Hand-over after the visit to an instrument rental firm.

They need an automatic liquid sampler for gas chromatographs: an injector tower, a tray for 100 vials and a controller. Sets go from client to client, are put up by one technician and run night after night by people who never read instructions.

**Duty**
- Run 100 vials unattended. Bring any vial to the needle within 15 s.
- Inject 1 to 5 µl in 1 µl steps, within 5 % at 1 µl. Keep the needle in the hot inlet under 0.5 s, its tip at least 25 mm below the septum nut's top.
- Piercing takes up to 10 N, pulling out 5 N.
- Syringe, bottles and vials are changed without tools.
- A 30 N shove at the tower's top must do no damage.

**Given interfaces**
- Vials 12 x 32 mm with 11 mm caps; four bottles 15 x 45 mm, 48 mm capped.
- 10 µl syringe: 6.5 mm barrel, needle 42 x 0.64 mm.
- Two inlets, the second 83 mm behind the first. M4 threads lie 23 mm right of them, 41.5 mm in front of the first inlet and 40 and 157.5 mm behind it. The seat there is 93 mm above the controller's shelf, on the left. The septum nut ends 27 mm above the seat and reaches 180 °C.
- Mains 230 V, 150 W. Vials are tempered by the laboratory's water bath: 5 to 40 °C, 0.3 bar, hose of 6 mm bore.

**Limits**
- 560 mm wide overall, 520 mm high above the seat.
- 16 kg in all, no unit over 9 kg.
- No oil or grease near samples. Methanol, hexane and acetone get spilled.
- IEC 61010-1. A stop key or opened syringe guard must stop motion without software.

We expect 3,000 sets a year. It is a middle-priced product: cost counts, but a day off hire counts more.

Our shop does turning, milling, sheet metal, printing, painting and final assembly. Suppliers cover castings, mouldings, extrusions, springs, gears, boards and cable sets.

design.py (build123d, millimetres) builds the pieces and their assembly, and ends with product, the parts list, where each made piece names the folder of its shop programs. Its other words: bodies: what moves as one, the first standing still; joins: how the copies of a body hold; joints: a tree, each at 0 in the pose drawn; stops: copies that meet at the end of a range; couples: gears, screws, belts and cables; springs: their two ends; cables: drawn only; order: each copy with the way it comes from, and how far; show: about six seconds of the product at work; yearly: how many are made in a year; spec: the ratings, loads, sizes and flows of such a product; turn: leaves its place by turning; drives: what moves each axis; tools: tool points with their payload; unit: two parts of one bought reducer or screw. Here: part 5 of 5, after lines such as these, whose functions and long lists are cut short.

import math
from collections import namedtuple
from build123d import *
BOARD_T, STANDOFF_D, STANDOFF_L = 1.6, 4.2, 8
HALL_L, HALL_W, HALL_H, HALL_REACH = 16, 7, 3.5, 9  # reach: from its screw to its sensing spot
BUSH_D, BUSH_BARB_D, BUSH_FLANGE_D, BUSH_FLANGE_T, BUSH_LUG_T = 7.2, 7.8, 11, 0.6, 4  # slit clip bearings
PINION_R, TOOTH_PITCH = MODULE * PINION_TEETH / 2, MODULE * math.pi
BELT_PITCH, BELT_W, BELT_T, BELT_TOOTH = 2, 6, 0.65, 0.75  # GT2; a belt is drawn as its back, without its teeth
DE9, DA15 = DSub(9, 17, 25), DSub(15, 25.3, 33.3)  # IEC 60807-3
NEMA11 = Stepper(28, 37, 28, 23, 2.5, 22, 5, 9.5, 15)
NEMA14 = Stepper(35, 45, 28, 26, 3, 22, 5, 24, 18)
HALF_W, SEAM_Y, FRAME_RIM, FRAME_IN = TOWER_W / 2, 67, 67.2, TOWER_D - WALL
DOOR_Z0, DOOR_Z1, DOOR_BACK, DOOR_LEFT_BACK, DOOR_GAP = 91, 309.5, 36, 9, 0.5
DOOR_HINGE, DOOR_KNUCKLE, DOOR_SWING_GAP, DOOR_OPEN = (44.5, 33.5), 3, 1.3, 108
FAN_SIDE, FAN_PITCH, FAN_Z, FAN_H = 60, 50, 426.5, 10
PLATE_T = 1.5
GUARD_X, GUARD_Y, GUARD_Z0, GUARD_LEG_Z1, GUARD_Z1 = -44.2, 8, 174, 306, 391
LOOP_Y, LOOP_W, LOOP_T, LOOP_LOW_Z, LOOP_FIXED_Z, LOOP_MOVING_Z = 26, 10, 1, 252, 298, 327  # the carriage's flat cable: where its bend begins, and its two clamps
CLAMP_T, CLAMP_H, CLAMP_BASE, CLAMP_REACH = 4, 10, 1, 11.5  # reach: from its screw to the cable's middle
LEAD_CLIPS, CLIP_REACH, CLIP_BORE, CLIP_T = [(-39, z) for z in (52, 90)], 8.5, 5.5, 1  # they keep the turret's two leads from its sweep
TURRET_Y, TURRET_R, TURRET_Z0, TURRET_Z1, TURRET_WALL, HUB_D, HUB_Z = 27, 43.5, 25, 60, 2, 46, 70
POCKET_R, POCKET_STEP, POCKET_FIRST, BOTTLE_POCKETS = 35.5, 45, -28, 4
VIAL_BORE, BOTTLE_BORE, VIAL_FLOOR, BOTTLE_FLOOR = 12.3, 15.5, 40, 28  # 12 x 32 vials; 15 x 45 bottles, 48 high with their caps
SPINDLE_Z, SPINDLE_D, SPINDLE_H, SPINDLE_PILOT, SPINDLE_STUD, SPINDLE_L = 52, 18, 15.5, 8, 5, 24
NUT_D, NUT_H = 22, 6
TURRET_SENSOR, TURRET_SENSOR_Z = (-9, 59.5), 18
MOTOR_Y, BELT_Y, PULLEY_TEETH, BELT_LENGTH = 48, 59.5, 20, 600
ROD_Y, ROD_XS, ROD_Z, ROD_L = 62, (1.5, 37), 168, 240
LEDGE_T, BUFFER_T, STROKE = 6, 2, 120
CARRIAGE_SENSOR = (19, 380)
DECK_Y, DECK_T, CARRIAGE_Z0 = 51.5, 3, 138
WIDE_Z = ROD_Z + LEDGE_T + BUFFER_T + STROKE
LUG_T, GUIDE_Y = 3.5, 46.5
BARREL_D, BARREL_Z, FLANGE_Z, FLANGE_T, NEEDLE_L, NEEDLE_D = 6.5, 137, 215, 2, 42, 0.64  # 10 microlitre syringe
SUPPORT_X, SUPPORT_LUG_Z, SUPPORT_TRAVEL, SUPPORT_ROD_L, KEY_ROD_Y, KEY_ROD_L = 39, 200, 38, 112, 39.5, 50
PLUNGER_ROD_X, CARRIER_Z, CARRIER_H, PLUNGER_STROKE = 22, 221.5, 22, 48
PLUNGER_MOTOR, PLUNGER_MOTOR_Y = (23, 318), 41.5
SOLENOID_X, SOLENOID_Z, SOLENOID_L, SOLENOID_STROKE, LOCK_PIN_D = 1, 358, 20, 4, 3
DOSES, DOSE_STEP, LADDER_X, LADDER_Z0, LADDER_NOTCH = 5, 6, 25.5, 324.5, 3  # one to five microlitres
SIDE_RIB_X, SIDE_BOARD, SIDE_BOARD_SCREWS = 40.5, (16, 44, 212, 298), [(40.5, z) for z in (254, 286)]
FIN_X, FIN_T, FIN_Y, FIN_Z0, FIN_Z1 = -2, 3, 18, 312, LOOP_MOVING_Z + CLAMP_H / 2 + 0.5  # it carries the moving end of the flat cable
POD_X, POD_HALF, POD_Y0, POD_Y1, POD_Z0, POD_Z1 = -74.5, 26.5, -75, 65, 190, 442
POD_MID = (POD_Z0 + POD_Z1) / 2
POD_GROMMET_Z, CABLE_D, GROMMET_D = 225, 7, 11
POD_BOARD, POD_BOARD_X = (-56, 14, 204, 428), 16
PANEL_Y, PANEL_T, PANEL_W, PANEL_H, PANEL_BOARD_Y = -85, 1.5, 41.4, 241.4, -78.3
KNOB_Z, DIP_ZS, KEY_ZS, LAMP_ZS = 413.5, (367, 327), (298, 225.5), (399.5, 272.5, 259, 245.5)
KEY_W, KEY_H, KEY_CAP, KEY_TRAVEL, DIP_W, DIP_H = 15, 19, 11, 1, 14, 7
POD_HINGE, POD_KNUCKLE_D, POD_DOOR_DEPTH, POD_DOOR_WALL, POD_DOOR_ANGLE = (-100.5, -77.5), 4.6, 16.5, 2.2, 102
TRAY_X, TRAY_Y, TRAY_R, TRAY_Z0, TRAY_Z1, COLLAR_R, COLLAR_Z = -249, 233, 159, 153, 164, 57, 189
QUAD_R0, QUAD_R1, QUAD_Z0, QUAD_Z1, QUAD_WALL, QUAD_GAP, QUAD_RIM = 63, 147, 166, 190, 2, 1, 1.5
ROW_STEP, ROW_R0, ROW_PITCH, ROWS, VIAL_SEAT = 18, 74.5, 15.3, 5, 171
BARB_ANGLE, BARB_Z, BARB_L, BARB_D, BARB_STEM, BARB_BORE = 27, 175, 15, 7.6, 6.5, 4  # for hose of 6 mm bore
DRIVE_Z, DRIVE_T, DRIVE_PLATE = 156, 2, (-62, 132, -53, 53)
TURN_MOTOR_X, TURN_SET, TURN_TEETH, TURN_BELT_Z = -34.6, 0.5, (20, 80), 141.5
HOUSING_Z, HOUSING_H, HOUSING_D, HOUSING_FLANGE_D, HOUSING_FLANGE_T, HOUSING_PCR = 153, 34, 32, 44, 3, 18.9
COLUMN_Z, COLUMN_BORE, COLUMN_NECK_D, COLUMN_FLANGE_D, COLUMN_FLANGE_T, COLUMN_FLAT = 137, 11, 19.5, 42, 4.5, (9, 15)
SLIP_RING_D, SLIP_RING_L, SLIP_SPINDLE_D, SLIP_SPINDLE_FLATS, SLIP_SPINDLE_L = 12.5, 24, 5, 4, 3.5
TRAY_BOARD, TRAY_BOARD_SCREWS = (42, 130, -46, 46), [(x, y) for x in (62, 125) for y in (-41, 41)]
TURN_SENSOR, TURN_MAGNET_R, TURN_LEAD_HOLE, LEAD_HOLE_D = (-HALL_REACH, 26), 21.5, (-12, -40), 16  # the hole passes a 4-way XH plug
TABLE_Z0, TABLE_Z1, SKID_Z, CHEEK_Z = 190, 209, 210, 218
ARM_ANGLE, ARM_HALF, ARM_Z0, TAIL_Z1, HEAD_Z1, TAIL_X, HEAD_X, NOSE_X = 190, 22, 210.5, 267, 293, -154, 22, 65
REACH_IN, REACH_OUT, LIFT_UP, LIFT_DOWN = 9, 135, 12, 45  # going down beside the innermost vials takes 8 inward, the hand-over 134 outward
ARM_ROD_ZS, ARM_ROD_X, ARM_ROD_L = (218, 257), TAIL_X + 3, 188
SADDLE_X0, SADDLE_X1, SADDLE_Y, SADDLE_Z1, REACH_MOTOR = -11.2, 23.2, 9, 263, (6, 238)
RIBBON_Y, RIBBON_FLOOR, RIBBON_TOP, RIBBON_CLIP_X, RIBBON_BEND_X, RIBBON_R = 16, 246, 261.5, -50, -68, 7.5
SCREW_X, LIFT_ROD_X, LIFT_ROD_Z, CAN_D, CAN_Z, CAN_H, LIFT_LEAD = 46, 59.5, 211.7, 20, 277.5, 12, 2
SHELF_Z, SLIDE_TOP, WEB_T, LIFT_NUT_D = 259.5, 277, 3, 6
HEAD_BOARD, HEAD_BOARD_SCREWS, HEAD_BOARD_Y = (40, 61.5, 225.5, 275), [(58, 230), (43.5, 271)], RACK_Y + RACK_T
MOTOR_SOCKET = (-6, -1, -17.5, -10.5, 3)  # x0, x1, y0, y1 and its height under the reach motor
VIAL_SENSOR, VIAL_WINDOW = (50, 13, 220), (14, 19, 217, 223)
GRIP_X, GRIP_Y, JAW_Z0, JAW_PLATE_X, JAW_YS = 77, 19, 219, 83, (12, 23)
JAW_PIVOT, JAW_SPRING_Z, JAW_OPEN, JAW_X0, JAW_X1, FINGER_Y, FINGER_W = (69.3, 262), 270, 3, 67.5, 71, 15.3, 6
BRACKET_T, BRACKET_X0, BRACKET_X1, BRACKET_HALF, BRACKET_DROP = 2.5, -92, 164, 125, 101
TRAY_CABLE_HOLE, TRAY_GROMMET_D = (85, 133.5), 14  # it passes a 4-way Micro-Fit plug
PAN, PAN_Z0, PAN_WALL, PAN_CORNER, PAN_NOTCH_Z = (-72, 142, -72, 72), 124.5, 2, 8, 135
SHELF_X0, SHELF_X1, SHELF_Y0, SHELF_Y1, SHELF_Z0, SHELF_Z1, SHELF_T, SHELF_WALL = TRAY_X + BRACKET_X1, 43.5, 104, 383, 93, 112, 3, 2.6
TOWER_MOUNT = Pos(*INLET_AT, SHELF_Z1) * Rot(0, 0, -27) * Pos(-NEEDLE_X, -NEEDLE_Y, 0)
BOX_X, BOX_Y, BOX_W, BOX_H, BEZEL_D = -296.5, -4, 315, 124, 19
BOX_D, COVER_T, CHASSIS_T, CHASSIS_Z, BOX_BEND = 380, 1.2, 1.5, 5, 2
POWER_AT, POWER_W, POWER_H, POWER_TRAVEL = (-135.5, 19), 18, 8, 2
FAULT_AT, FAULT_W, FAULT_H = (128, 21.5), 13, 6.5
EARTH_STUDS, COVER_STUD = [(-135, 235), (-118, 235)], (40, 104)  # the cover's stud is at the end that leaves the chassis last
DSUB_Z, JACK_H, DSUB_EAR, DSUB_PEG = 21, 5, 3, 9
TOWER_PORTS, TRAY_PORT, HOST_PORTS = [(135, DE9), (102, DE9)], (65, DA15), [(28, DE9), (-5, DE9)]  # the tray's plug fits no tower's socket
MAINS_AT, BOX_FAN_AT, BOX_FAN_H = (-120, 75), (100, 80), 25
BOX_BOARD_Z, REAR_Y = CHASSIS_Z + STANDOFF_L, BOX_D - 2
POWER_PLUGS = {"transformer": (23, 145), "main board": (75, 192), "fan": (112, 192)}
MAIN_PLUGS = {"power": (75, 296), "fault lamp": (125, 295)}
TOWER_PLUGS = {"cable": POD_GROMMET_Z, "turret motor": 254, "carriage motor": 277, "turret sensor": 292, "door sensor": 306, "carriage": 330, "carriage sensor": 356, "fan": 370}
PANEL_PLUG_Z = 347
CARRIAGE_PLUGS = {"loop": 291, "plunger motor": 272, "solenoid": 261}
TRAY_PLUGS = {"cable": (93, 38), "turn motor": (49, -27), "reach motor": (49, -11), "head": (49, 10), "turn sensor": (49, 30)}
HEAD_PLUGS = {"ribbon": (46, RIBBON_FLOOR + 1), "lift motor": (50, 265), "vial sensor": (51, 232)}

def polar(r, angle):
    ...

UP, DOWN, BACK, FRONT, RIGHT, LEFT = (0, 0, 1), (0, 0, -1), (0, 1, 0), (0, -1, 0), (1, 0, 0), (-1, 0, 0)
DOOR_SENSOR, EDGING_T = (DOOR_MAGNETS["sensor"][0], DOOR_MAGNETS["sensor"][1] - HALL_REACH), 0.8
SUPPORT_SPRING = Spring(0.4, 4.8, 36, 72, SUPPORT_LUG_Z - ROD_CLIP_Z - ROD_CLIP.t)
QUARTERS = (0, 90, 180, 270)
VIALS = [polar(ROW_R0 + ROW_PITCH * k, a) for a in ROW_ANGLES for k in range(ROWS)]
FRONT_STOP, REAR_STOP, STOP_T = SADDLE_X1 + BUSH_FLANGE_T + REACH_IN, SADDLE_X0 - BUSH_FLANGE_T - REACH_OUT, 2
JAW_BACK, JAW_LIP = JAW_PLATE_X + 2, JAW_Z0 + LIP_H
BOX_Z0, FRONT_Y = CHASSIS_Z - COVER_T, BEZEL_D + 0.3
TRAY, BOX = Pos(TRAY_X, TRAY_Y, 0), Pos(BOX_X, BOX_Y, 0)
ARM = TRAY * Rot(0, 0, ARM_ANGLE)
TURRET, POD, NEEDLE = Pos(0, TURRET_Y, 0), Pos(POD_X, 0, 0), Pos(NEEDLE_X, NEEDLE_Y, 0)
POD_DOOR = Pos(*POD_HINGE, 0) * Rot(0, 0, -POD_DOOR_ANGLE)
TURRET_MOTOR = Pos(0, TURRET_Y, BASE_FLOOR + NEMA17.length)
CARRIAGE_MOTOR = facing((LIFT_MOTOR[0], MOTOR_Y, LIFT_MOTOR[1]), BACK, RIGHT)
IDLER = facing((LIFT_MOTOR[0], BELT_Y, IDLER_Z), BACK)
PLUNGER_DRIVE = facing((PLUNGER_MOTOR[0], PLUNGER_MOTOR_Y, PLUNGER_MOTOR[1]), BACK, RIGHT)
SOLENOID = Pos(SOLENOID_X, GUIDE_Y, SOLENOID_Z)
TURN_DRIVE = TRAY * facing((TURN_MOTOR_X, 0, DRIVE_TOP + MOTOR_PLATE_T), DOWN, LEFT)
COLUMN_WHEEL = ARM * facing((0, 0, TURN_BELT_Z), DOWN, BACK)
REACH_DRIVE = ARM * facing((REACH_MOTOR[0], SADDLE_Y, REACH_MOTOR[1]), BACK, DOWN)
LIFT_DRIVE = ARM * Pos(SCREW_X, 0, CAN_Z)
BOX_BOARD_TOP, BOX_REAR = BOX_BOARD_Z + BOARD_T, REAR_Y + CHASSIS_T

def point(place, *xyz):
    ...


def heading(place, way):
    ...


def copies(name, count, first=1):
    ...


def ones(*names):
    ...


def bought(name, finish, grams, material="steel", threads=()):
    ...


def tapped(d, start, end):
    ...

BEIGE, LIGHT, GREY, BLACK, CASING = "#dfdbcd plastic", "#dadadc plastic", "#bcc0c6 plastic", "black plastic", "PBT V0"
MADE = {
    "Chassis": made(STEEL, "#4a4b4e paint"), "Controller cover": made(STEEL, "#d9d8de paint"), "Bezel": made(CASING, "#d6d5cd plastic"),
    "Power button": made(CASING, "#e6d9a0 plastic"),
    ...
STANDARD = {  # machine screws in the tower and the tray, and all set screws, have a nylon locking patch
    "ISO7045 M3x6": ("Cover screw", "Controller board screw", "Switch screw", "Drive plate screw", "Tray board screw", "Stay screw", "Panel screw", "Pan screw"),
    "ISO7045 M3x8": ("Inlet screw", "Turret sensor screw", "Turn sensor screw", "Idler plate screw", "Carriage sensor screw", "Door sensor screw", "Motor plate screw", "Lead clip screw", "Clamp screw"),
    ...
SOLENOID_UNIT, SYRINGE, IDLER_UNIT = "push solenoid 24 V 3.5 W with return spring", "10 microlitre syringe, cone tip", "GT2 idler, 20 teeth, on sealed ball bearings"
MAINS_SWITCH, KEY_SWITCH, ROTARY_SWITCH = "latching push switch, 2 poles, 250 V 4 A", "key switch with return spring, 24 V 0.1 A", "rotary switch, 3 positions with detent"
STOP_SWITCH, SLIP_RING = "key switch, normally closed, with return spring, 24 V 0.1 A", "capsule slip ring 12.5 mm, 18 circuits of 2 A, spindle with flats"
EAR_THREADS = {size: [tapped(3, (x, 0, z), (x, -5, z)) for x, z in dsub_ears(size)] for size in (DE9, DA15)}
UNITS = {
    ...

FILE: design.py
    "Support rod": bought("ground stainless shaft 3 h6 x 112 with a groove for a retaining ring", "stainless steel", 6.2), "Key rod": bought("ground stainless shaft 3 h6 x 50", "stainless steel", 2.8),
    "Slip ring": bought(SLIP_RING, BLACK, 6, "plastic"), "Slip ring spindle": bought(SLIP_RING, BLACK, 2, "plastic"),
    "Vial sensor": bought("reflective photo switch 5 V, flange mount, with lead", BLACK, 1.5, "plastic"),
    **{name: bought(f"slit polymer clip bearing 6 x 7.2, for a wall of {wall}", "#55565a plastic", 0.15, "plastic") for name, wall in (("Carriage bush", BUSH_LUG_T), ("Saddle bush", PLATE_T))},
    "Port edging": bought("rubber edge grommet strip for 1.5 mm sheet", "black rubber", 1, "rubber"), "Earth washer": bought("serrated lock washer DIN 6798 A4.3", "zinc steel", 0.15),
    "Door pane": bought("toughened glass pane 28 x 207 x 3, edges ground", "clear", 43, "glass"),
    "Syringe barrel": bought(SYRINGE, "clear", 7, "glass"), "Syringe plunger": bought(SYRINGE, "stainless steel", 1.5),
    **{f"{name} sensor": bought("Hall switch 5 V, flange mount, with lead", BLACK, 1.5, "plastic") for name in ("Turret", "Carriage", "Door", "Turn")},
    "Tower fan": bought("fan 60 x 10, 24 V 2 W, runs from 14 V", BLACK, 28, "plastic"),
    "Controller fan": bought("fan 60 x 25, 24 V 2 W, runs from 14 V", BLACK, 60, "plastic"),
    "Transformer": bought("toroidal transformer 230 V to 14 V, 250 VA, with thermal fuse", BLACK, 2600, threads=[tapped(6, (0, 0, 0), (0, 0, 14))]),
    "Mains inlet": bought("IEC 60320 C14 inlet with filter and a drawer for its 2 A slow fuse 5 x 20, 250 V", BLACK, 65, "plastic"),
    "Mains switch": bought(MAINS_SWITCH, BLACK, 12, "plastic", [tapped(3, (x, 0, 0), (x, 0, -5)) for x in (-10, 10)]), "Mains switch stem": bought(MAINS_SWITCH, "white plastic", 0.5, "plastic"),
    "Earth terminal": bought("crimp ring terminal M4", "tin", 1, "copper"), "Fault lamp": bought("rectangular panel LED lamp, red, 5 V", "#3c3436 plastic", 2, "plastic"),
    "Tower socket": bought("D-sub 9 socket, right angle, 5 A", "steel", 9, threads=EAR_THREADS[DE9]), "Tray socket": bought("D-sub 15 socket, right angle, 5 A", "steel", 12, threads=EAR_THREADS[DA15]),
    "Host connector": bought("D-sub 9 with pins, right angle", "steel", 8, threads=EAR_THREADS[DE9]),
    "Tower plug": bought("D-sub 9 plug with hood, 5 A", "grey plastic", 22, "plastic"), "Tray plug": bought("D-sub 15 plug with hood, 5 A", "grey plastic", 28, "plastic"),
    "Jack screw": bought("D-sub jack screw M3", "nickel", 0.8, "brass", [tapped(3, (0, 0, JACK_H), (0, 0, 0.5)), {**tapped(3, (0, 0, 0), (0, 0, -JACK_H)), "male": True}]),
    "Screw retainer": bought("threaded captive washer M4", "stainless steel", 0.4, threads=[tapped(4, (0, 0, 0), (0, 0, 1))]),
    "Signal socket": bought("keyed 2-way socket, right angle", "white plastic", 0.6, "plastic"), "Configuration switch": bought("piano DIP switch, 8 ways", "#3b7fb8 plastic", 2, "plastic"),
    **{name: bought(f"split strain relief grommet for 7 mm cable in a hole of {d}", "black rubber", 1.5, "rubber") for name, d in (("Grommet", GROMMET_D), ("Tray grommet", TRAY_GROMMET_D))},
    "Plate bush": bought("ribbed nylon push-in cable bush for a 16 mm hole", BLACK, 0.3, "nylon"),
    "Cable clamp": bought("latching nylon clamp for flat cable 10 x 1, screw mount", BLACK, 0.7, "nylon"), "Lead clip": bought("nylon P-clip for 5.5 mm, screw mount", BLACK, 0.4, "nylon"),
    **{name: bought("stainless hinge pin 2 x 6 with a groove for a retaining ring", "stainless steel", 0.15) for name in ("Door pin", "Pod door pin")}, "Jaw pin": bought("knurled stainless pin 2 x 10", "stainless steel", 0.3),
    "Vial switch": bought(ROTARY_SWITCH, "#8d9297 plastic", 1.5, "plastic"), "Vial switch knob": bought(ROTARY_SWITCH, "#cfd0cf plastic", 0.4, "plastic"),
    "DIP switch": bought("DIP switch, 5 ways", "#4d93c8 plastic", 1, "plastic"),
    "Key switch": bought(KEY_SWITCH, BLACK, 2, "plastic"), "Key": bought(KEY_SWITCH, "#62676b plastic", 0.8, "plastic"),
    "Stop switch": bought(STOP_SWITCH, BLACK, 2, "plastic"), "Stop key": bought(STOP_SWITCH, "#62676b plastic", 0.8, "plastic"),
    **{f"{name} lamp": bought(f"5 mm LED on a spacer, {name.lower()}", f"{colour} plastic", 0.3, "plastic") for name, colour in (("Amber", "#d2691e"), ("Red", "#5e1420"), ("Green", "#128a5c"))},
}

HOME = Location()
TURN_AXIS, ARM_OUT, ARM_LEFT, ARM_RIGHT = point(TRAY, 0, 0, HOUSING_Z), heading(ARM, RIGHT), heading(ARM, BACK), heading(ARM, FRONT)


def joint(name, kind, on, at, axis, reach=None, **more):
    return {"name": name, "type": kind, "on": on, "moves": name, "at": list(at), "axis": list(axis), **({"range": list(reach)} if reach else {}), **more}


def put(names, way=None, travel=40, **more):
    """One step of assembly: the copies come in from that way."""
    return {"put": ones(names) if isinstance(names, str) and names[0] != "@" else [names] if isinstance(names, str) else names, **({"from": list(way), "travel": travel} if way else {}), **more}


def group(name, *steps):
    return {"group": name, "steps": list(steps)}


def motor_group(axis, *steps):
    return group(f"{axis.lower()} drive", put(ones(f"{axis} motor", f"{axis} rotor")), *steps)


CONTROLLER_STEPS = [
    put("Chassis"), put(copies("Chassis nut", 4), UP), put(copies("Chassis nut", 2, 5), FRONT), put(copies("Chassis standoff", 10) + copies("Earth stud", 2), DOWN),
    put(copies("Controller foot", 4), DOWN), *[put(copies(f"Earth {name}", 2), UP) for name in ("terminal", "washer", "nut")],
    put(ones("Mains switch", "Mains switch stem"), BACK), put(copies("Switch screw", 2), FRONT),
    put("Fault lamp", FRONT), put("Bezel", FRONT), put(copies("Bezel screw", 4), BACK), put("Power button", FRONT),
    group("main board", put("Main board"), put(copies("Tower socket", 2) + ones("Tray socket") + copies("Host connector", 2) + copies("Signal socket", 6) + copies("Configuration switch", 2), UP)),
    put("@main board", path=[[0, -10, 0], [0, 0, 130]]), put("Power board", UP, 130), put(copies("Controller board screw", 10), UP), put(copies("Jack screw", 10), BACK),
    put("Transformer", UP, 130), put("Transformer screw", DOWN), put("Mains inlet", BACK, 60), put(copies("Inlet screw", 2), BACK),
    put("Controller fan", UP, 90), put(copies("Controller fan screw", 4), BACK), put(copies("Controller fan nut", 4), FRONT, 10),
    group("cover", put("Controller cover"), put("Earth stud-3", LEFT), *[put(f"Earth {name}-3", RIGHT) for name in ("terminal", "washer", "nut")]),
    put("@cover", BACK, 380), put(copies("Cover screw", 4), DOWN),
]
CARRIAGE_STEPS = [
    put("Carriage"), put(ones("Carriage bush-1", "Carriage bush-3"), DOWN, 8), put(ones("Carriage bush-2", "Carriage bush-4"), UP, 8), put("Carriage magnet", BACK),
    put("Insert-1", FRONT), put(copies("Carriage board insert", 2), LEFT), put("Carriage board", FRONT), put(copies("Carriage board screw", 2), LEFT),
    put("Cable clamp-1", LEFT), put("Clamp screw", LEFT), put("Clamp nut-1", RIGHT, 10),
    put(ones("Syringe barrel", "Syringe plunger"), FRONT), put("Syringe latch", FRONT), put("Thumb screw-1", FRONT),
    group("carrier", put("Plunger carrier"), put("Insert-2", FRONT), put("Carrier magnet", FRONT)), put("@carrier", path=[[0, 0, 8], [0, -50, 0]]),
    put("Plunger rod", UP, 190), put("Thumb screw-2", FRONT),
    motor_group("Plunger", put("Pinion-1", BACK), put("Pinion screw-1", LEFT)), put("@plunger drive", FRONT), put(copies("Plunger motor screw", 4), BACK),
    put(ones("Solenoid", "Solenoid pin"), FRONT), put(copies("Solenoid screw", 2), BACK),
    put("Support spring", FRONT), group("needle support", put("Needle foot"), put(ones("Support rod", "Key rod"), UP)), put("@needle support", DOWN, 130), put("Rod clip", RIGHT),
]
TOWER_STEPS = [
    put("Tower frame"), put(copies("Base dowel", 2), FRONT), put("Stripper arm", DOWN), put(copies("Stripper screw", 2), DOWN),
    motor_group("Carriage", put("Carriage pulley", BACK), put("Pulley screw-1", RIGHT)), put("@carriage drive", FRONT), put(copies("Carriage motor screw", 4), FRONT),
    group("idler plate", put("Idler plate"), put("Idler nut", BACK)), put("@idler plate", FRONT), put(copies("Idler plate screw", 2), FRONT), put(ones("Idler sleeve", "Idler"), FRONT), put("Idler screw", FRONT),
    put("Carriage belt", in_place="wound"),  # both belts are endless, and are looped over their pulleys
    put(ones("Carriage sensor") + copies("Lead clip", 2), FRONT), put(ones("Carriage sensor screw") + copies("Lead clip screw", 2), FRONT),
    group("carriage", *CARRIAGE_STEPS), put("@carriage", FRONT, 60), put(copies("Buffer", 4), RIGHT, 60), put(copies("Carriage rod", 2), UP, 280), put(copies("Rod screw", 2), BACK),
    group("guard", put("Guard"), put("Port edging", RIGHT, 10), put(copies("Guard nut", 3), RIGHT), put(copies("Guard nut", 3, 4), FRONT, 10), put("Door sensor", BACK, 10), put("Door sensor screw", BACK, 10),
          put("Clamp stud", LEFT), put("Cable clamp-2", RIGHT), put("Clamp nut-2", RIGHT)),
    group("fan plate", put("Fan plate"), put(copies("Fan plate nut", 2), DOWN), put(copies("Fan plate nut", 2, 3), FRONT)),
    put("@guard", FRONT, 80), put("@fan plate", FRONT, 80), put(copies("Frame screw", 4), BACK),
    put("Tower fan", FRONT, 80),
    group("base", put("Tower base"), put(copies("Tower foot", 4) + ones("Locating pin"), DOWN), put("Turret sensor", UP), put("Turret sensor screw", UP),
          put(ones("Turret motor", "Turret rotor"), UP), put(copies("Turret motor screw", 4), DOWN),
          put("Turret spindle", UP), put("Spindle screw", LEFT), put("Drive pin", UP)),
    put("@base", FRONT, 100), put(copies("Base screw", 2), BACK),
    group("pod right", put("Pod right"), put(copies("Panel insert", 3, 4), FRONT)), put("@pod right", LEFT),
    put(copies("Pod screw", 3), LEFT), put("Tower board", LEFT), put(copies("Tower board screw", 6), LEFT), put("Grommet", LEFT),

    group("panel board", put("Panel board"), put(ones("Vial switch", "Vial switch knob"), FRONT), put(ones("Key switch-1", "Key-1"), FRONT), put(ones("Stop switch", "Stop key"), FRONT),
          put(copies("DIP switch", 2) + copies("Amber lamp", 2) + ones("Red lamp", "Green lamp"), FRONT)),
    put("@panel board", LEFT, 60), group("pod left", put("Pod left"), put(copies("Panel insert", 3), FRONT)), put("@pod left", LEFT, 60),
    put(copies("Pod joint screw", 4), LEFT), put("Switch panel", FRONT), put(copies("Panel screw", 6), FRONT),
    group("pod door", put("Pod door"), put(copies("Pod door magnet", 3), heading(POD_DOOR, BACK))), put("@pod door", heading(POD_DOOR, FRONT)),
    put("Pod door pin-1", DOWN), put("Pod door pin-2", UP), put(copies("Pod door clip", 2), LEFT),
    group("shell", put("Column shell"), group("syringe door", put("Syringe door"), put("Door pane", BACK), put(copies("Door magnet", 2), BACK)), put("@syringe door", FRONT),
          put("Door pin-1", path=[[0, 0, 6.5], [0, 2, 0], [-5, 0, 0], [0, 40, 0]]), put("Door pin-2", path=[[0, 0, -6.5], [0, 2, 0], [-5, 0, 0], [0, 40, 0]]),
          put(copies("Door clip", 2), RIGHT)),
    group("turret", put("Turret"), put("Turret magnet", DOWN)), put("@turret", path=[[0, 0, SPINDLE_Z + SPINDLE_L - TURRET_Z1 + TURRET_WALL + 0.5], [0, -100, 0]]),
    put("Turret nut", path=[[0, 0, NUT_H + 1], [0, -100, 0]]),
    put("@shell", FRONT, 160), put(copies("Top screw", 2), UP), put(copies("Shell screw", 2), BACK),
]
HANGING = {name: [0, 0, -10] for name in ones("Turntable", "Arm column", "Slip ring", "Slip ring spindle")}
ARM_STEPS = [
    # The slip ring goes into the bare column. Its two upper ribbons are fed through the turntable and the saddle's foot, and plugged while the arm is open
    put("Arm column"), put(ones("Slip ring", "Slip ring spindle"), DOWN), put("Turntable", UP),
    group("saddle", put("Saddle"), put(copies("Saddle nut", 3), UP, 60), put(copies("Saddle bush", 2), heading(ARM, LEFT)), put(copies("Saddle bush", 2, 3) + ones("Saddle magnet"), ARM_OUT)), put("@saddle", UP),
    motor_group("Reach", put("Pinion-2", ARM_LEFT), put("Pinion screw-2", UP)), put("@reach drive", ARM_RIGHT), put(copies("Reach motor screw", 4), ARM_LEFT), put(copies("Arm rod", 2), heading(ARM, LEFT), 60),
    # Until the saddle's screws are in, the turntable and the column hang lower on those ribbons, and the halves pass over the cheeks
    group("left half", put("Arm left"), put(copies("Rack insert", 3) + copies("Head board insert", 2), ARM_RIGHT), put(ones("Reach rack", "Head board", "Vial sensor"), ARM_RIGHT),
          put(copies("Rack screw", 3) + copies("Head board screw", 2) + ones("Vial sensor screw"), ARM_RIGHT)), put("@left half", ARM_LEFT, 60, aside=HANGING),
    group("lift", put("Gripper slide"), put("Slide magnet", ARM_LEFT), put("Lift nut", DOWN), put(ones("Lift motor", "Lift screw"), UP, 80), put("Lift rod", UP, 90)), put("@lift", ARM_RIGHT, aside=HANGING),
    put("Arm right", ARM_RIGHT, 60, aside=HANGING), put(copies("Arm screw", 3), ARM_RIGHT), put(copies("Saddle screw", 3), DOWN),
    group("jaws", put("Fixed jaw"), put("Jaw spring", heading(ARM, LEFT)), put("Hinged jaw", heading(ARM, LEFT)), put("Jaw pin", ARM_LEFT)), put("@jaws", ARM_OUT),
    put("Gripper cover", ARM_OUT), put(copies("Gripper screw", 2), ARM_OUT),
]
TRAY_STEPS = [
    put("Drive plate"), put(copies("Tray standoff", 4) + copies("Stay standoff", 2) + ones("Turn sensor nut"), UP), put("Plate bush", DOWN),
    group("housing", put("Bearing housing"), put(ones("Bearing outer ring-1", "Bearing inner ring-1"), DOWN), put(ones("Bearing outer ring-2", "Bearing inner ring-2"), UP)),
    put("@housing", DOWN), put(copies("Housing screw", 3), DOWN), put(copies("Housing nut", 3), UP), put("Turn sensor", DOWN), put("Turn sensor screw", DOWN),
    group("turn drive", put("Motor plate"), put(copies("Motor plate nut", 2), UP), put(ones("Turn motor", "Turn rotor"), UP), put(copies("Turn motor screw", 4), DOWN),
          put("Turn pulley", DOWN), put("Pulley screw-2", LEFT)), put("@turn drive", UP),
    group("tray base", put("Tray base"), put(copies("Tray insert", 4), DOWN)), put("@tray base", UP, 60),
    put(copies("Drive plate screw", 4), DOWN), put("Tray board", DOWN), put(copies("Tray board screw", 4), DOWN),
    group("arm", *ARM_STEPS), put("@arm", UP, 80),
    group("column pulley", put("Column pulley"), put("Turn magnet", UP)), put("@column pulley", DOWN), put("Pulley screw-3", heading(COLUMN_WHEEL, RIGHT)), put("Turn belt", in_place="wound"),
    put(copies("Motor plate screw", 2), DOWN),  # the motor is drawn back along its slots first
    put("Slip ring stay", DOWN), put(copies("Stay screw", 2), DOWN),
    put("Bracket cover", DOWN, 60), group("tray bracket", put("Tray bracket"), put(copies("Pan nut", 4), UP)), put("@tray bracket", DOWN, 70), put(copies("Tray screw", 4), DOWN),
    put("Tray grommet", BACK), put("Tray pan", DOWN), put(copies("Pan screw", 4), DOWN),
    # A quadrant goes in toe first, and is swung down until its tab snaps in
    *[step for k, angle in enumerate(QUARTERS, 1) for step in (
        group(f"quadrant {k}", put(f"Quadrant floor-{k}"), put(f"Quadrant-{k}", UP)),
        put(f"@quadrant {k}", turn={"at": point(TRAY, *polar(45, angle), TRAY_Z1), "axis": [*polar(1, angle - 90), 0], "angle": 3.3},
            path=[[*polar(4, angle), 0], [0, 0, 7], [*polar(120, angle), 0]]))],
    group("injector bracket", put("Injector bracket"), put(copies("Bracket dowel", 2), LEFT), put("Locating disk", UP), put("Mounting post", UP), put("Post screw", DOWN),
          put(copies("Mounting screw", 3), UP), put(copies("Screw retainer", 3), DOWN)),
    put("@injector bracket", RIGHT), put(copies("Bracket screw", 4), LEFT),
]


def run(body, place, *spots):
    """Points of a cable on one body: (x, y, z) or (x, y, z, heading)."""
    return [[body, point(place, *spot[:3]), *([heading(place, spot[3])] if len(spot) > 3 else [])] for spot in spots]


def cable(d, colour, *runs):
    return {"d": d, "finish": f"{colour} rubber", "through": [spot for spots in runs for spot in spots]}


def pair(apart, *runs):
    """A red and a black wire side by side."""
    shifted = lambda way: [[body, [v + way * a / 2 for v, a in zip(at, apart)], *rest] for spots in runs for body, at, *rest in spots]
    return [cable(1.3, colour, shifted(way)) for colour, way in (("red", 1), ("black", -1))]


def in_box(d, colour, *spots):
    return cable(d, colour, run("frame", BOX, *spots))


def from_pod(plug, y, z):
    """From a plug at the tower board's rear edge, through the port into the column."""
    x = POD_X + POD_BOARD_X - BOARD_T - 3.5
    return run("frame", HOME, (x, POD_BOARD[1] - 2, TOWER_PLUGS[plug], BACK), (x - 8, y - 3, (TOWER_PLUGS[plug] + z) / 2), (-53, y, z, RIGHT), (-43, y, z, RIGHT))


def through_clips(dx, dy):
    """Down behind the carriage's motor, and through the two clips on the frame."""
    x, y = LEAD_CLIPS[0][0] + CLIP_REACH + dx, SEAM_Y - CLIP_T + CLIP_BORE / 2 + dy
    return run("frame", HOME, (x + 3.5, y - 9, 168, DOWN), (x + 3.5, y - 2, 118, DOWN), *[(x, y, z + end, DOWN) for _, z in LEAD_CLIPS[::-1] for end in (4, -4)])


def from_tray_board(plug):
    return run("frame", TRAY, (*TRAY_PLUGS[plug], 140, DOWN))


def to_slip_ring(plug, side):
    return from_tray_board(plug) + run("frame", TRAY, (41, 6 * side, 130, LEFT), (5, 1.2 * side, 128.5, LEFT), (0, 1.2 * side, COLUMN_Z - SLIP_SPINDLE_L, UP))


def from_slip_ring(x, y):
    """Its upper ribbons end in keyed 1 mm plugs of four and nine ways, 3 x 5 mm in section, which pass the column's bore endwise."""
    return run("turn", ARM, (x, y, COLUMN_Z + SLIP_RING_L, UP), (x, y, TABLE_Z1, UP))


def to_head_board(plug, way):
    x, z = HEAD_PLUGS[plug]
    return run("reach", ARM, (x, HEAD_BOARD_Y - BOARD_T - 1.5, z, way))


PLUG_TOP, PLUG_BACK = BOX_BOARD_TOP + 10, REAR_Y + 36
RIBBON_X = SADDLE_X1 - PLATE_T - 0.85  # between the reach motor and the saddle's front ear
RIBBON_LOW = RIBBON_FLOOR + 0.55  # between the arm's shelf and its clip
LOOP_XS = (GUARD_X + PLATE_T + CLAMP_BASE + LOOP_T / 2, FIN_X - CLAMP_BASE - LOOP_T / 2)
LOOP_R = (LOOP_XS[1] - LOOP_XS[0]) / 2
MAINS_WIRES = [("brown", -3.5), ("blue", 3.5)]
CABLES = [
    *[in_box(2.4, colour, (MAINS_AT[0] + 2 * x, 334, 79, FRONT), (-143 + x, 270, 70), (-143 + x, 110, 32), (POWER_AT[0] + x, 50.5, 23, FRONT)) for colour, x in MAINS_WIRES],
    *[in_box(2.4, colour, (POWER_AT[0] + x, 50.5, 15, BACK), (-122 + x, 80, 16), (-104 + x, 104 - 0.7 * x, 24, (0.6, 0.8, 0))) for colour, x in MAINS_WIRES],
    in_box(2.6, "#9bc53d", (MAINS_AT[0], 334, 70, FRONT), (-128, 290, 45), (EARTH_STUDS[0][0], EARTH_STUDS[0][1] + 17, CHASSIS_Z + CHASSIS_T + 2, FRONT)),
    # The cover's earth lead is 450 mm long: it is nutted on with the cover standing 200 mm behind the chassis, and lies in a loop when the cover is shut
    in_box(2.6, "#9bc53d", (EARTH_STUDS[1][0], EARTH_STUDS[1][1] + 17, CHASSIS_Z + CHASSIS_T + 2, BACK), (-100, 280, 32), (-55, 300, 62), (-5, 275, 80), (0, 215, 88), (-35, 160, 92), (-115, 120, 100),
           (COVER_T + 2 - BOX_W / 2, COVER_STUD[0] + 17, COVER_STUD[1], FRONT)),
    *[in_box(3, "yellow", (-12.6, 150 + y, 40, RIGHT), (POWER_PLUGS["transformer"][0], POWER_PLUGS["transformer"][1] + y, PLUG_TOP, DOWN)) for y in (-2, 2)],
    in_box(5, "black", (*POWER_PLUGS["main board"], PLUG_TOP, UP), (75, 244, 52, BACK), (*MAIN_PLUGS["power"], PLUG_TOP, DOWN)),
    *pair((2.5, 0, 0), run("frame", BOX, (*POWER_PLUGS["fan"], PLUG_TOP, UP), (112, 240, 56, BACK), (112, REAR_Y - BOX_FAN_H, 51, BACK))),
    *pair((2.5, 0, 0), run("frame", BOX, (FAULT_AT[0], 24.6, FAULT_AT[1], BACK), (143, 90, 26, BACK), (143, 240, 36, BACK), (*MAIN_PLUGS["fault lamp"], PLUG_TOP, DOWN))),
    cable(CABLE_D, "#8f9193", run("frame", HOME, (-66, POD_BOARD[1], POD_GROMMET_Z, BACK), (POD_X, POD_Y1 - 8, POD_GROMMET_Z, BACK), (POD_X, POD_Y1 + 12, POD_GROMMET_Z, BACK),
                            (-72, 115, 180), (-72, 200, SHELF_Z1 + 4, BACK), (-72, 275, SHELF_Z1 + 4, BACK), (-58, 345, SHELF_Z1 + 4, BACK), (-69, SHELF_Y1, SHELF_Z1 + 4), (-95, 455, 70)), run("frame", BOX, (TOWER_PORTS[0][0], PLUG_BACK, DSUB_Z, FRONT))),
    cable(CABLE_D, "#8f9193", run("frame", TRAY, (TRAY_PLUGS["cable"][0], TRAY_BOARD[3], 143, BACK), (TRAY_PLUGS["cable"][0], PAN[3], PAN_NOTCH_Z + 6, BACK),
                            (TRAY_CABLE_HOLE[0], BRACKET_HALF - 10, TRAY_CABLE_HOLE[1], BACK),
                            (TRAY_CABLE_HOLE[0], BRACKET_HALF + 15, TRAY_CABLE_HOLE[1], BACK), (62, 212, 80)), run("frame", BOX, (TRAY_PORT[0], PLUG_BACK, DSUB_Z, FRONT))),
    cable(4, "grey", run("frame", HOME, (POD_X, PANEL_BOARD_Y + 9, PANEL_PLUG_Z, BACK), (POD_X - 2, -52, PANEL_PLUG_Z - 12), (POD_X + 7, -44, POD_MID, RIGHT))),
    cable(3.5, "black", from_pod("turret motor", 42, 323), run("frame", HOME, (-31, 47, 308, DOWN), (-32, 54, 215, DOWN)), through_clips(-0.95, 0), run("frame", HOME, (-38, 59.5, 28), (-34.5, 48, 16.5), (-21, 40, 15, RIGHT))),
    cable(3.5, "black", from_pod("carriage motor", 41, 329), run("frame", HOME, (-28, 42, 312, DOWN), (-34, 43, 205, DOWN), (-26.7, 40, 156.9, (0.5, 0, -0.87)))),
    cable(2, "grey", from_pod("turret sensor", 43, 335), run("frame", HOME, (-27, 52, 312, DOWN), (-28, 58, 215, DOWN)), through_clips(1.7, 0),
          run("frame", HOME, (-32.5, 64.5, 31), (-26, 62, 22), (TURRET_SENSOR[0] - HALL_W / 2, TURRET_SENSOR[1], TURRET_SENSOR_Z + 2, RIGHT))),
    cable(2, "grey", from_pod("door sensor", 33, 346), run("frame", HOME, (-37, 24, 336), (-39, 16, 312, DOWN), (-39.5, 14, 282, DOWN), (DOOR_SENSOR[0], GUARD_Y + PLATE_T + 2, DOOR_SENSOR[1] - HALL_W / 2, UP))),
    # The carriage's loop is a high-flex flat cable of eight ways. It is clamped to the guard and to the carriage's fin, and rolls between them with a radius of 19 times its thickness
    cable(LOOP_T, "#2f6fa8", from_pod("carriage", 36, 339), run("frame", HOME, (-37, 32, 330), *[(LOOP_XS[0], LOOP_Y, z, DOWN) for z in (LOOP_FIXED_Z + CLAMP_H / 2, LOOP_FIXED_Z - CLAMP_H / 2, LOOP_LOW_Z)],
                                                              (sum(LOOP_XS) / 2, LOOP_Y, LOOP_LOW_Z - LOOP_R, RIGHT), (LOOP_XS[1], LOOP_Y, LOOP_LOW_Z, UP)),
          run("carriage", HOME, *[(LOOP_XS[1], LOOP_Y, LOOP_MOVING_Z + way * CLAMP_H / 2, UP) for way in (-1, 1)], (1, LOOP_Y, LOOP_MOVING_Z + 10, RIGHT), (5.5, LOOP_Y, LOOP_MOVING_Z + 5, DOWN), (5.5, LOOP_Y, 302, DOWN),
              (16, LOOP_Y, CARRIAGE_PLUGS["loop"], RIGHT), (SIDE_RIB_X - BOARD_T - 5, LOOP_Y, CARRIAGE_PLUGS["loop"], RIGHT))),
    cable(2, "grey", from_pod("carriage sensor", 42, 355), run("frame", HOME, (-29, 52, 368), (-24, 64, 380), (-10, 71, 388, RIGHT), (8, 71, 391, RIGHT),
                                                               (CARRIAGE_SENSOR[0], SEAM_Y - 2, CARRIAGE_SENSOR[1] + HALL_W / 2, DOWN))),
    *pair((0, 1.5, 1.5), from_pod("fan", 36, 360), run("frame", HOME, (-36, 36, 370, UP), (-39, 38, 420, UP), (-FAN_SIDE / 2, 40, FAN_Z + 5, RIGHT))),
    cable(2.4, "black", run("carriage", HOME, (SIDE_RIB_X - BOARD_T - 4, 20, CARRIAGE_PLUGS["plunger motor"], LEFT), (26, 17, 282, UP), (26, 17, PLUNGER_MOTOR[1] - NEMA11.side / 2, UP))),
    *pair((0, 1.2, 1.2), run("carriage", HOME, (SIDE_RIB_X - BOARD_T - 4, 20, CARRIAGE_PLUGS["solenoid"], LEFT), (21, 34, 276, UP), (17, 41, 292), (5.5, 45, 306, UP), (5.5, 45, 330, UP), (5, 35, SOLENOID_Z - 10, UP),
                          (8, GUIDE_Y - 5, SOLENOID_Z, BACK))),
    cable(3, "black", from_tray_board("turn motor"), run("frame", TRAY, (30, -36, 132, LEFT), (*TURN_LEAD_HOLE, 152, UP), (*TURN_LEAD_HOLE, 160, UP), (-28, -NEMA14.side / 2, 176, BACK))),
    cable(2, "grey", from_tray_board("turn sensor"), run("frame", TRAY, (34, 38, 134, LEFT), (-14, 41, 148, LEFT), (TURN_SENSOR[0] - HALL_W / 2, TURN_SENSOR[1], DRIVE_Z - 2, RIGHT))),
    # The slip ring's leads are ribbons of four and nine ways, 2.5 and 5 mm wide. The head's climbs the saddle, and rolls on the arm's shelf with a radius of 7.5
    cable(1, "black", to_slip_ring("reach motor", -1)), cable(1, "white", to_slip_ring("head", 1)),
    cable(1, "black", from_slip_ring(1, -3.5), run("turn", ARM, (4, -6, 214), (7, -11, 219), (MOTOR_SOCKET[1], sum(MOTOR_SOCKET[2:4]) / 2, REACH_MOTOR[1] - NEMA11.side / 2 - MOTOR_SOCKET[4] / 2, LEFT))),
    cable(1, "white", from_slip_ring(1, 2), run("turn", ARM, (5, 5.5, 215), (14, 6, 218.5, RIGHT), (RIBBON_X, 6, 226, UP), (RIBBON_X, 6, 250, UP), (17, 5.5, 258), (12, SADDLE_Y + PLATE_T, RIBBON_TOP), (5, RIBBON_Y, RIBBON_TOP, LEFT),
                                                (RIBBON_BEND_X, RIBBON_Y, RIBBON_TOP, LEFT), (RIBBON_BEND_X - RIBBON_R, RIBBON_Y, RIBBON_TOP - RIBBON_R, DOWN), (RIBBON_BEND_X, RIBBON_Y, RIBBON_LOW, RIGHT)),
          run("reach", ARM, (RIBBON_CLIP_X, RIBBON_Y, RIBBON_LOW, RIGHT), (FRONT_STOP - 4, RIBBON_Y - 1, RIBBON_FLOOR + 0.7, RIGHT)), to_head_board("ribbon", RIGHT)),
    cable(1, "black", run("reach", ARM, (SCREW_X - 7, 5, CAN_Z, DOWN), (43, 10.5, 271.5)), to_head_board("lift motor", DOWN)),
    cable(1, "grey", run("reach", ARM, (*(Vector(VIAL_SENSOR) + (6, 1, 3.5)), UP)), to_head_board("vial sensor", UP)),
]


def arm_pose(x, y, aside=0):
    """The turn and reach that bring the jaws to a vial at x, y, or so far to one side of it."""
    u, v, off = x - TRAY_X, y - TRAY_Y, GRIP_Y + aside
    turn = math.degrees(math.atan2(v, u) - math.asin(off / math.hypot(u, v))) - ARM_ANGLE
    return {"turn": round((turn + 200) % 360 - 200, 1), "reach": round(math.sqrt(u * u + v * v - off * off) - GRIP_X, 1)}


PICKED, TRANSFER = point(TRAY * Rot(0, 0, 270), *VIALS[8], 0)[:2], point(TOWER_MOUNT, 0, TURRET_Y - POCKET_R, 0)[:2]
HAND_OVER, ASIDE, PAST, DOSE = arm_pose(*TRANSFER), 9, -1, DOSES * DOSE_STEP
PICK_LIFT, TURRET_LIFT = (JAW_LIP + 0.5 - floor - 26 for floor in (VIAL_SEAT, SHELF_Z1 + VIAL_FLOOR))  # a cap's rim is 26 above the vial's foot

product = {
    "name": "Automatic liquid sampler for a gas chromatograph",
    "yearly": 3000,
    "pieces": {
        **{name: {"folder": name.lower().replace(" ", "_"), **piece} for name, piece in MADE.items()},
        **{name: {"bought": size} for size, names in STANDARD.items() for name in names},
        **UNITS,
    },
    "bodies": {
        "frame": ["Chassis-1"],
        "turret": ones("Turret", "Turret rotor", "Turret spindle", "Spindle screw", "Drive pin", "Turret nut", "Turret magnet"),
        "carriage": [*ones("Carriage", "Carriage magnet", "Carriage board", "Syringe barrel", "Insert-1", "Syringe latch", "Thumb screw-1", "Plunger rod", "Plunger motor", "Solenoid", "Support spring"),
                     *ones("Cable clamp-1", "Clamp screw", "Clamp nut-1"),
                     *copies("Carriage bush", 4), *copies("Carriage board insert", 2), *copies("Carriage board screw", 2), *copies("Plunger motor screw", 4), *copies("Solenoid screw", 2)],
        "carriage pulley": ones("Carriage rotor", "Carriage pulley", "Pulley screw-1"),
        "idler": ones("Idler"),
        "plunger": ones("Plunger carrier", "Syringe plunger", "Insert-2", "Thumb screw-2", "Carrier magnet"),
        "plunger pinion": ones("Plunger rotor", "Pinion-1", "Pinion screw-1"),
        "plunger lock": ones("Solenoid pin"),
        "needle support": ones("Needle foot", "Support rod", "Key rod", "Rod clip"),
        "syringe door": ["Syringe door-1", "Door pane-1", *copies("Door magnet", 2)],
        "pod door": ["Pod door-1", *copies("Pod door magnet", 3)],
        "start key": ["Key-1"], "stop key": ["Stop key-1"], "vial count": ["Vial switch knob-1"], "power button": ones("Mains switch stem", "Power button"),
        "turn": [*ones("Arm column", "Slip ring", "Column pulley", "Pulley screw-3", "Turn magnet", "Turntable", "Saddle", "Saddle magnet", "Reach motor"),
                 *copies("Bearing inner ring", 2), *copies("Saddle screw", 3), *copies("Saddle nut", 3), *copies("Saddle bush", 4), *copies("Reach motor screw", 4)],
        "turn pulley": ones("Turn rotor", "Turn pulley", "Pulley screw-2"),
        "reach": [*ones("Arm left", "Arm right", "Reach rack", "Lift motor", "Lift rod", "Vial sensor", "Vial sensor screw"), *copies("Arm screw", 3), *copies("Arm rod", 2), *copies("Rack insert", 3), *copies("Rack screw", 3),
                  "Head board-1", *copies("Head board insert", 2), *copies("Head board screw", 2)],
        "reach pinion": ones("Reach rotor", "Pinion-2", "Pinion screw-2"),
        "lift": [*ones("Gripper slide", "Lift nut", "Slide magnet", "Fixed jaw", "Jaw pin", "Jaw spring", "Gripper cover"), *copies("Gripper screw", 2)],
        "lift screw": ones("Lift screw"),
        "jaw": ones("Hinged jaw"),
    },
    "joins": [[*ones(name, host), how] for how, pairs in {
        "press": [
            *[(name, "Chassis") for name in copies("Chassis nut", 6) + copies("Chassis standoff", 10) + copies("Earth stud", 2)], ("Earth stud-3", "Controller cover"), ("Clamp stud", "Guard"),
            *[(name, host) for host, count in (("Guard", 6), ("Fan plate", 4), ("Saddle", 3), ("Motor plate", 2)) for name in copies(f"{host} nut", count)],
            ("Power button", "Mains switch stem"), ("Idler nut", "Idler plate"), ("Turn sensor nut", "Drive plate"), *[(name, "Tray bracket") for name in copies("Pan nut", 4)],
            *[(name, "Tower frame") for name in copies("Base dowel", 2)], *[(name, "Injector bracket") for name in copies("Bracket dowel", 2)],
            ("Locating pin", "Tower base"), ("Drive pin", "Turret spindle"), ("Plate bush", "Drive plate"),
            # The knurled inserts and the lift's nut are melted into their holes
            *[(name, "Carriage") for name in copies("Carriage board insert", 2) + ["Insert-1"]],
            *[(name, "Pod left") for name in copies("Panel insert", 3)], *[(name, "Pod right") for name in copies("Panel insert", 3, 4)],
            *[(name, "Tray base") for name in copies("Tray insert", 4)], *[(name, "Arm left") for name in copies("Rack insert", 3) + copies("Head board insert", 2)],
            ("Insert-2", "Plunger carrier"), ("Lift nut", "Gripper slide"),
            ("Locating disk", "Injector bracket"), *[(name, "Drive plate") for name in copies("Tray standoff", 4) + copies("Stay standoff", 2)],
            *[(name, "Bearing housing") for name in copies("Bearing outer ring", 2)],
            ("Jaw pin", "Fixed jaw")],
        "glue": [*[(name, "Chassis") for name in copies("Controller foot", 4)], *[(name, "Tower base") for name in copies("Tower foot", 4)],
                 ("Turret magnet", "Turret"), ("Carriage magnet", "Carriage"), ("Door pane", "Syringe door"), *[(name, "Syringe door") for name in copies("Door magnet", 2)], *[(name, "Pod door") for name in copies("Pod door magnet", 3)],
                 ("Carrier magnet", "Plunger carrier"), ("Slide magnet", "Gripper slide"), ("Plunger rod", "Carriage"),
                 ("Turn magnet", "Column pulley"), ("Saddle magnet", "Saddle"), ("Needle foot", "Support rod"), ("Needle foot", "Key rod"), ("Slip ring", "Arm column")],
        "solder": [*[(name, "Main board") for name in copies("Tower socket", 2) + ones("Tray socket") + copies("Host connector", 2) + copies("Signal socket", 6) + copies("Configuration switch", 2)],
                   *[(name, "Panel board") for name in ["Vial switch", "Key switch", "Stop switch", "Red lamp", "Green lamp"] + copies("DIP switch", 2) + copies("Amber lamp", 2)]],
        "weld": [(f"Quadrant floor-{k}", f"Quadrant-{k}") for k in range(1, 5)],
        "snap": [(name, host) for kind, host in (("Quadrant floor", "Tray base"), ("Carriage bush", "Carriage"), ("Saddle bush", "Saddle")) for name in copies(kind, 4)],
        "rests": [("Tray bracket", "Controller cover")],
    }.items() for name, host in pairs],
    "joints": [
        joint("turret", "hinge", "frame", point(TURRET_MOTOR, 0, 0, 0), UP),
        joint("carriage", "slide", "frame", (ROD_XS[1], ROD_Y, WIDE_Z), DOWN, (0, STROKE)),
        joint("carriage pulley", "hinge", "frame", point(CARRIAGE_MOTOR, 0, 0, 0), BACK),
        joint("idler", "hinge", "frame", point(IDLER, 0, 0, 0), BACK),
        joint("plunger", "slide", "carriage", (PLUNGER_ROD_X, GUIDE_Y, CARRIER_Z), UP, (0, PLUNGER_STROKE)),
        joint("plunger pinion", "hinge", "carriage", point(PLUNGER_DRIVE, 0, 0, 0), BACK),
        joint("plunger lock", "slide", "carriage", point(SOLENOID, 0, 0, 0), RIGHT, (0, SOLENOID_STROKE)),
        joint("needle support", "slide", "carriage", (SUPPORT_X, GUIDE_Y, CARRIAGE_Z0), UP, (0, SUPPORT_TRAVEL)),
        joint("syringe door", "hinge", "frame", (*DOOR_HINGE, DOOR_Z0), UP, (0, DOOR_OPEN)),
        joint("pod door", "hinge", "frame", (*POD_HINGE, POD_Z0), UP, (-50, POD_DOOR_ANGLE)),
        *[joint(name, "slide", "frame", (POD_X, PANEL_Y, z), BACK, (0, KEY_TRAVEL)) for name, z in zip(("start key", "stop key"), KEY_ZS)],
        joint("vial count", "hinge", "frame", (POD_X, PANEL_Y, KNOB_Z), BACK, (-30, 30)),
        joint("power button", "slide", "frame", point(BOX, POWER_AT[0], FRONT_Y, POWER_AT[1]), BACK, (0, POWER_TRAVEL)),
        joint("turn", "hinge", "frame", TURN_AXIS, UP),  # the slip ring lets it turn all round, so it may seek home either way
        joint("turn pulley", "hinge", "frame", point(TURN_DRIVE, 0, 0, 0), UP),
        joint("reach", "slide", "turn", point(ARM, 0, 0, ARM_ROD_ZS[0]), ARM_OUT, (-REACH_IN, REACH_OUT)),
        joint("reach pinion", "hinge", "turn", point(REACH_DRIVE, 0, 0, 0), ARM_LEFT),
        joint("lift", "slide", "reach", point(ARM, LIFT_ROD_X, 0, SHELF_Z), DOWN, (-LIFT_UP, LIFT_DOWN), after={"reach": HAND_OVER["reach"]}),
        joint("lift screw", "hinge", "reach", point(LIFT_DRIVE, 0, 0, 0), UP),
        joint("jaw", "hinge", "lift", point(ARM, JAW_PIVOT[0], FINGER_Y, JAW_PIVOT[1]), ARM_LEFT, (0, JAW_OPEN)),
    ],
    "couples": [
        {"follows": "carriage pulley", "drive": "carriage", "ratio": 360 / (PULLEY_TEETH * BELT_PITCH), "between": ones("Carriage pulley", "Carriage"), "belt": "Carriage belt-1"},
        {"follows": "idler", "drive": "carriage pulley", "between": ones("Idler", "Carriage pulley"), "belt": "Carriage belt-1"},
        {"follows": "plunger pinion", "drive": "plunger", "ratio": -math.degrees(1 / PINION_R), "between": ones("Pinion-1", "Plunger carrier")},
        {"follows": "turn pulley", "drive": "turn", "ratio": TURN_TEETH[1] / TURN_TEETH[0], "between": ones("Turn pulley", "Column pulley"), "belt": "Turn belt-1"},
        {"follows": "reach pinion", "drive": "reach", "ratio": -math.degrees(1 / PINION_R), "between": ones("Pinion-2", "Reach rack")},
        {"follows": "lift screw", "drive": "lift", "ratio": 360 / LIFT_LEAD, "between": ones("Lift screw", "Lift nut"), "unit": True},
    ],
    "drives": [
        {"joint": "turret", "by": ones("Turret motor", "Turret rotor"), "rated": 0.15, "peak": 0.25, "speed": 180},
        {"joint": "carriage", "by": ones("Carriage motor", "Carriage rotor"), "rated": 40, "peak": 60, "speed": 1000},
        {"joint": "plunger", "by": ones("Plunger motor", "Plunger rotor"), "rated": 7, "peak": 9, "speed": 550},
        {"joint": "plunger lock", "by": ones("Solenoid", "Solenoid pin"), "rated": 0.3, "peak": 0.5, "speed": 100},
        {"joint": "turn", "by": ones("Turn motor", "Turn rotor"), "rated": 0.3, "peak": 0.47, "speed": 90},
        {"joint": "reach", "by": ones("Reach motor", "Reach rotor"), "rated": 7, "peak": 9, "speed": 100},
        {"joint": "lift", "by": ones("Lift motor", "Lift screw"), "rated": 5, "peak": 7, "speed": 60},
    ],
    "tools": [
        {"on": "Fixed jaw-1", "at": point(ARM, GRIP_X, GRIP_Y, JAW_Z0), "payload_kg": 0.005},
        {"on": "Syringe barrel-1", "at": point(NEEDLE, 0, 0, BARREL_Z - NEEDLE_L), "payload_kg": 0.00001},
    ],
    "stops": [
        {"joint": "carriage", "at": 0, "between": ["Carriage bush-2", "Buffer-2"]}, {"joint": "carriage", "at": STROKE, "between": ["Carriage bush-1", "Buffer-1"]},
        {"joint": "needle support", "at": 0, "between": ones("Rod clip", "Carriage")}, {"joint": "jaw", "at": 0, "between": ones("Hinged jaw", "Fixed jaw")},
        {"joint": "syringe door", "at": DOOR_OPEN, "between": ones("Syringe door", "Column shell")},
    ],
    "springs": [
        {"copy": "Support spring-1", "from": ["carriage", [SUPPORT_X, GUIDE_Y, SUPPORT_LUG_Z]], "to": ["needle support", [SUPPORT_X, GUIDE_Y, SUPPORT_LUG_Z - SUPPORT_SPRING.fitted]]},
        {"copy": "Jaw spring-1", "from": ["lift", point(ARM, JAW_PLATE_X, FINGER_Y, JAW_SPRING_Z)], "to": ["jaw", point(ARM, JAW_X1, FINGER_Y, JAW_SPRING_Z)]},
    ],

    # Rails: 230 V 1 A from the C14 inlet (fuse, filter) through the two-pole switch to the transformer; earth goes to its own stud, and a second lead earths the cover.
    # 14 V AC through two 10 A fuses to the power board's two bridges, which give 18 V: 3 A for the towers, 3 A for the tray, 0.5 A for the logic and the controller's fan. The 24 V fans and solenoid run on it.
    # 5 V 0.2 A comes from a regulator on each of the main, tower and tray boards. Tower cable and tray cable carry 18 V, ground and RS-485; the tower's also its RUN line.
    # The bus is terminated at the main and the tray board and biased at the main board, so that it idles at +0.25 V. The tray's cable ends in a D-sub 15, which fits only the switched rail's socket.
    # Tower board: two 3.6 A bridges for each of the turret (0.8 A) and plunger (0.6 A) motors, a transistor for the solenoid; the fan runs with the rail.
    # The carriage motor has two 6 A bridges of 0.2 ohm. They give 1 A (21 N, 0.2 W each), and 3 A (1.8 W each) only while the controller boosts them for a stroke.
    # Its inputs: turret encoder (in the motor's lead), turret, carriage and door sensors (a lead each), plunger sensor (in the carriage's loop, with motor and solenoid).
    # The panel's lead brings keys, switches and lamps. The normally closed stop key, an open syringe door or a broken lead to either clears a latch on the tower board.
    # Without any processor, that cuts the tower's bridges and, by the RUN line, the tray's rail on the main board; both stay off until the latch is set anew.
    # Tray board: two bridges for each of the turn (0.8 A), reach (0.6 A) and lift (0.3 A) motors; turn sensor by its lead.
    # Thirteen ways of the slip ring carry the reach motor's ribbon and the head's. The head board takes the latter pin for pin, senses reach and lift, and has sockets for the lift motor and the vial sensor.
    "cables": CABLES,
    "order": [*CONTROLLER_STEPS, group("tray", *TRAY_STEPS), put("@tray", UP, 100),
              group("stand", put("Stand plate"), put("Mounting post-2", UP), put("Stand screw", DOWN)), put("@stand", FRONT, 200),
              group("tower", *TOWER_STEPS), put("@tower", UP, 220), put(ones("Tower plug", "Tray plug"), BACK),
              put(copies("Plug screw", 4), BACK)],
    "show": [
        {"move": arm_pose(*PICKED, ASIDE), "seconds": 0.7},  # the jaws go down between two rows, and swing onto a vial's neck
        {"move": {"lift": PICK_LIFT}, "seconds": 0.45},
        {"move": arm_pose(*PICKED, PAST), "seconds": 0.2},  # a little past its middle, so that the neck seats
        {"move": {"lift": -LIFT_UP}, "seconds": 0.65},
        {"move": HAND_OVER, "seconds": 1.1},
        {"move": {"lift": TURRET_LIFT, "turret": -90 - POCKET_FIRST}, "seconds": 0.95},
        {"move": arm_pose(*TRANSFER, ASIDE), "seconds": 0.2},
        {"move": {"lift": 0, "turret": 30 - POCKET_FIRST}, "seconds": 0.75},
        {"move": {"carriage": 20}, "seconds": 0.15},  # the foot lands on the cap, and the syringe draws the sample
        {"move": {"carriage": 51, "needle support": 31}, "seconds": 0.2},
        {"move": {"plunger": DOSE, "turn": 100, "reach": 80}, "seconds": 0.6},
        {"move": {"plunger lock": SOLENOID_STROKE}, "seconds": 0.1},  # the pin holds the dose until the needle is in the inlet
        {"move": {"carriage": 0, "needle support": 0, "turn": 75, "reach": 55}, "seconds": 0.3},
        {"move": {"turret": 0, "turn": 35, "reach": 25}, "seconds": 0.45},
        {"move": {"carriage": 85}, "seconds": 0.2},
        {"move": {"plunger lock": 0}, "seconds": 0.1},
        {"move": {"plunger": 0}, "seconds": 0.1},
        {"move": {"carriage": 0, "turn": 0, "reach": 0}, "seconds": 0.4},
    ],
    "spec": {
        "grams": 14800,
        "size": [None, None, POD_Z1], "volts": 230, "watts": 150,
        "flows": [{"of": "water", "bar": 0.3, "bore": 1, **{end: point(TRAY, *polar(QUAD_R1 + BARB_L - 2, side * BARB_ANGLE), BARB_Z) for end, side in (("in", -1), ("out", 1))}}],
    },
}
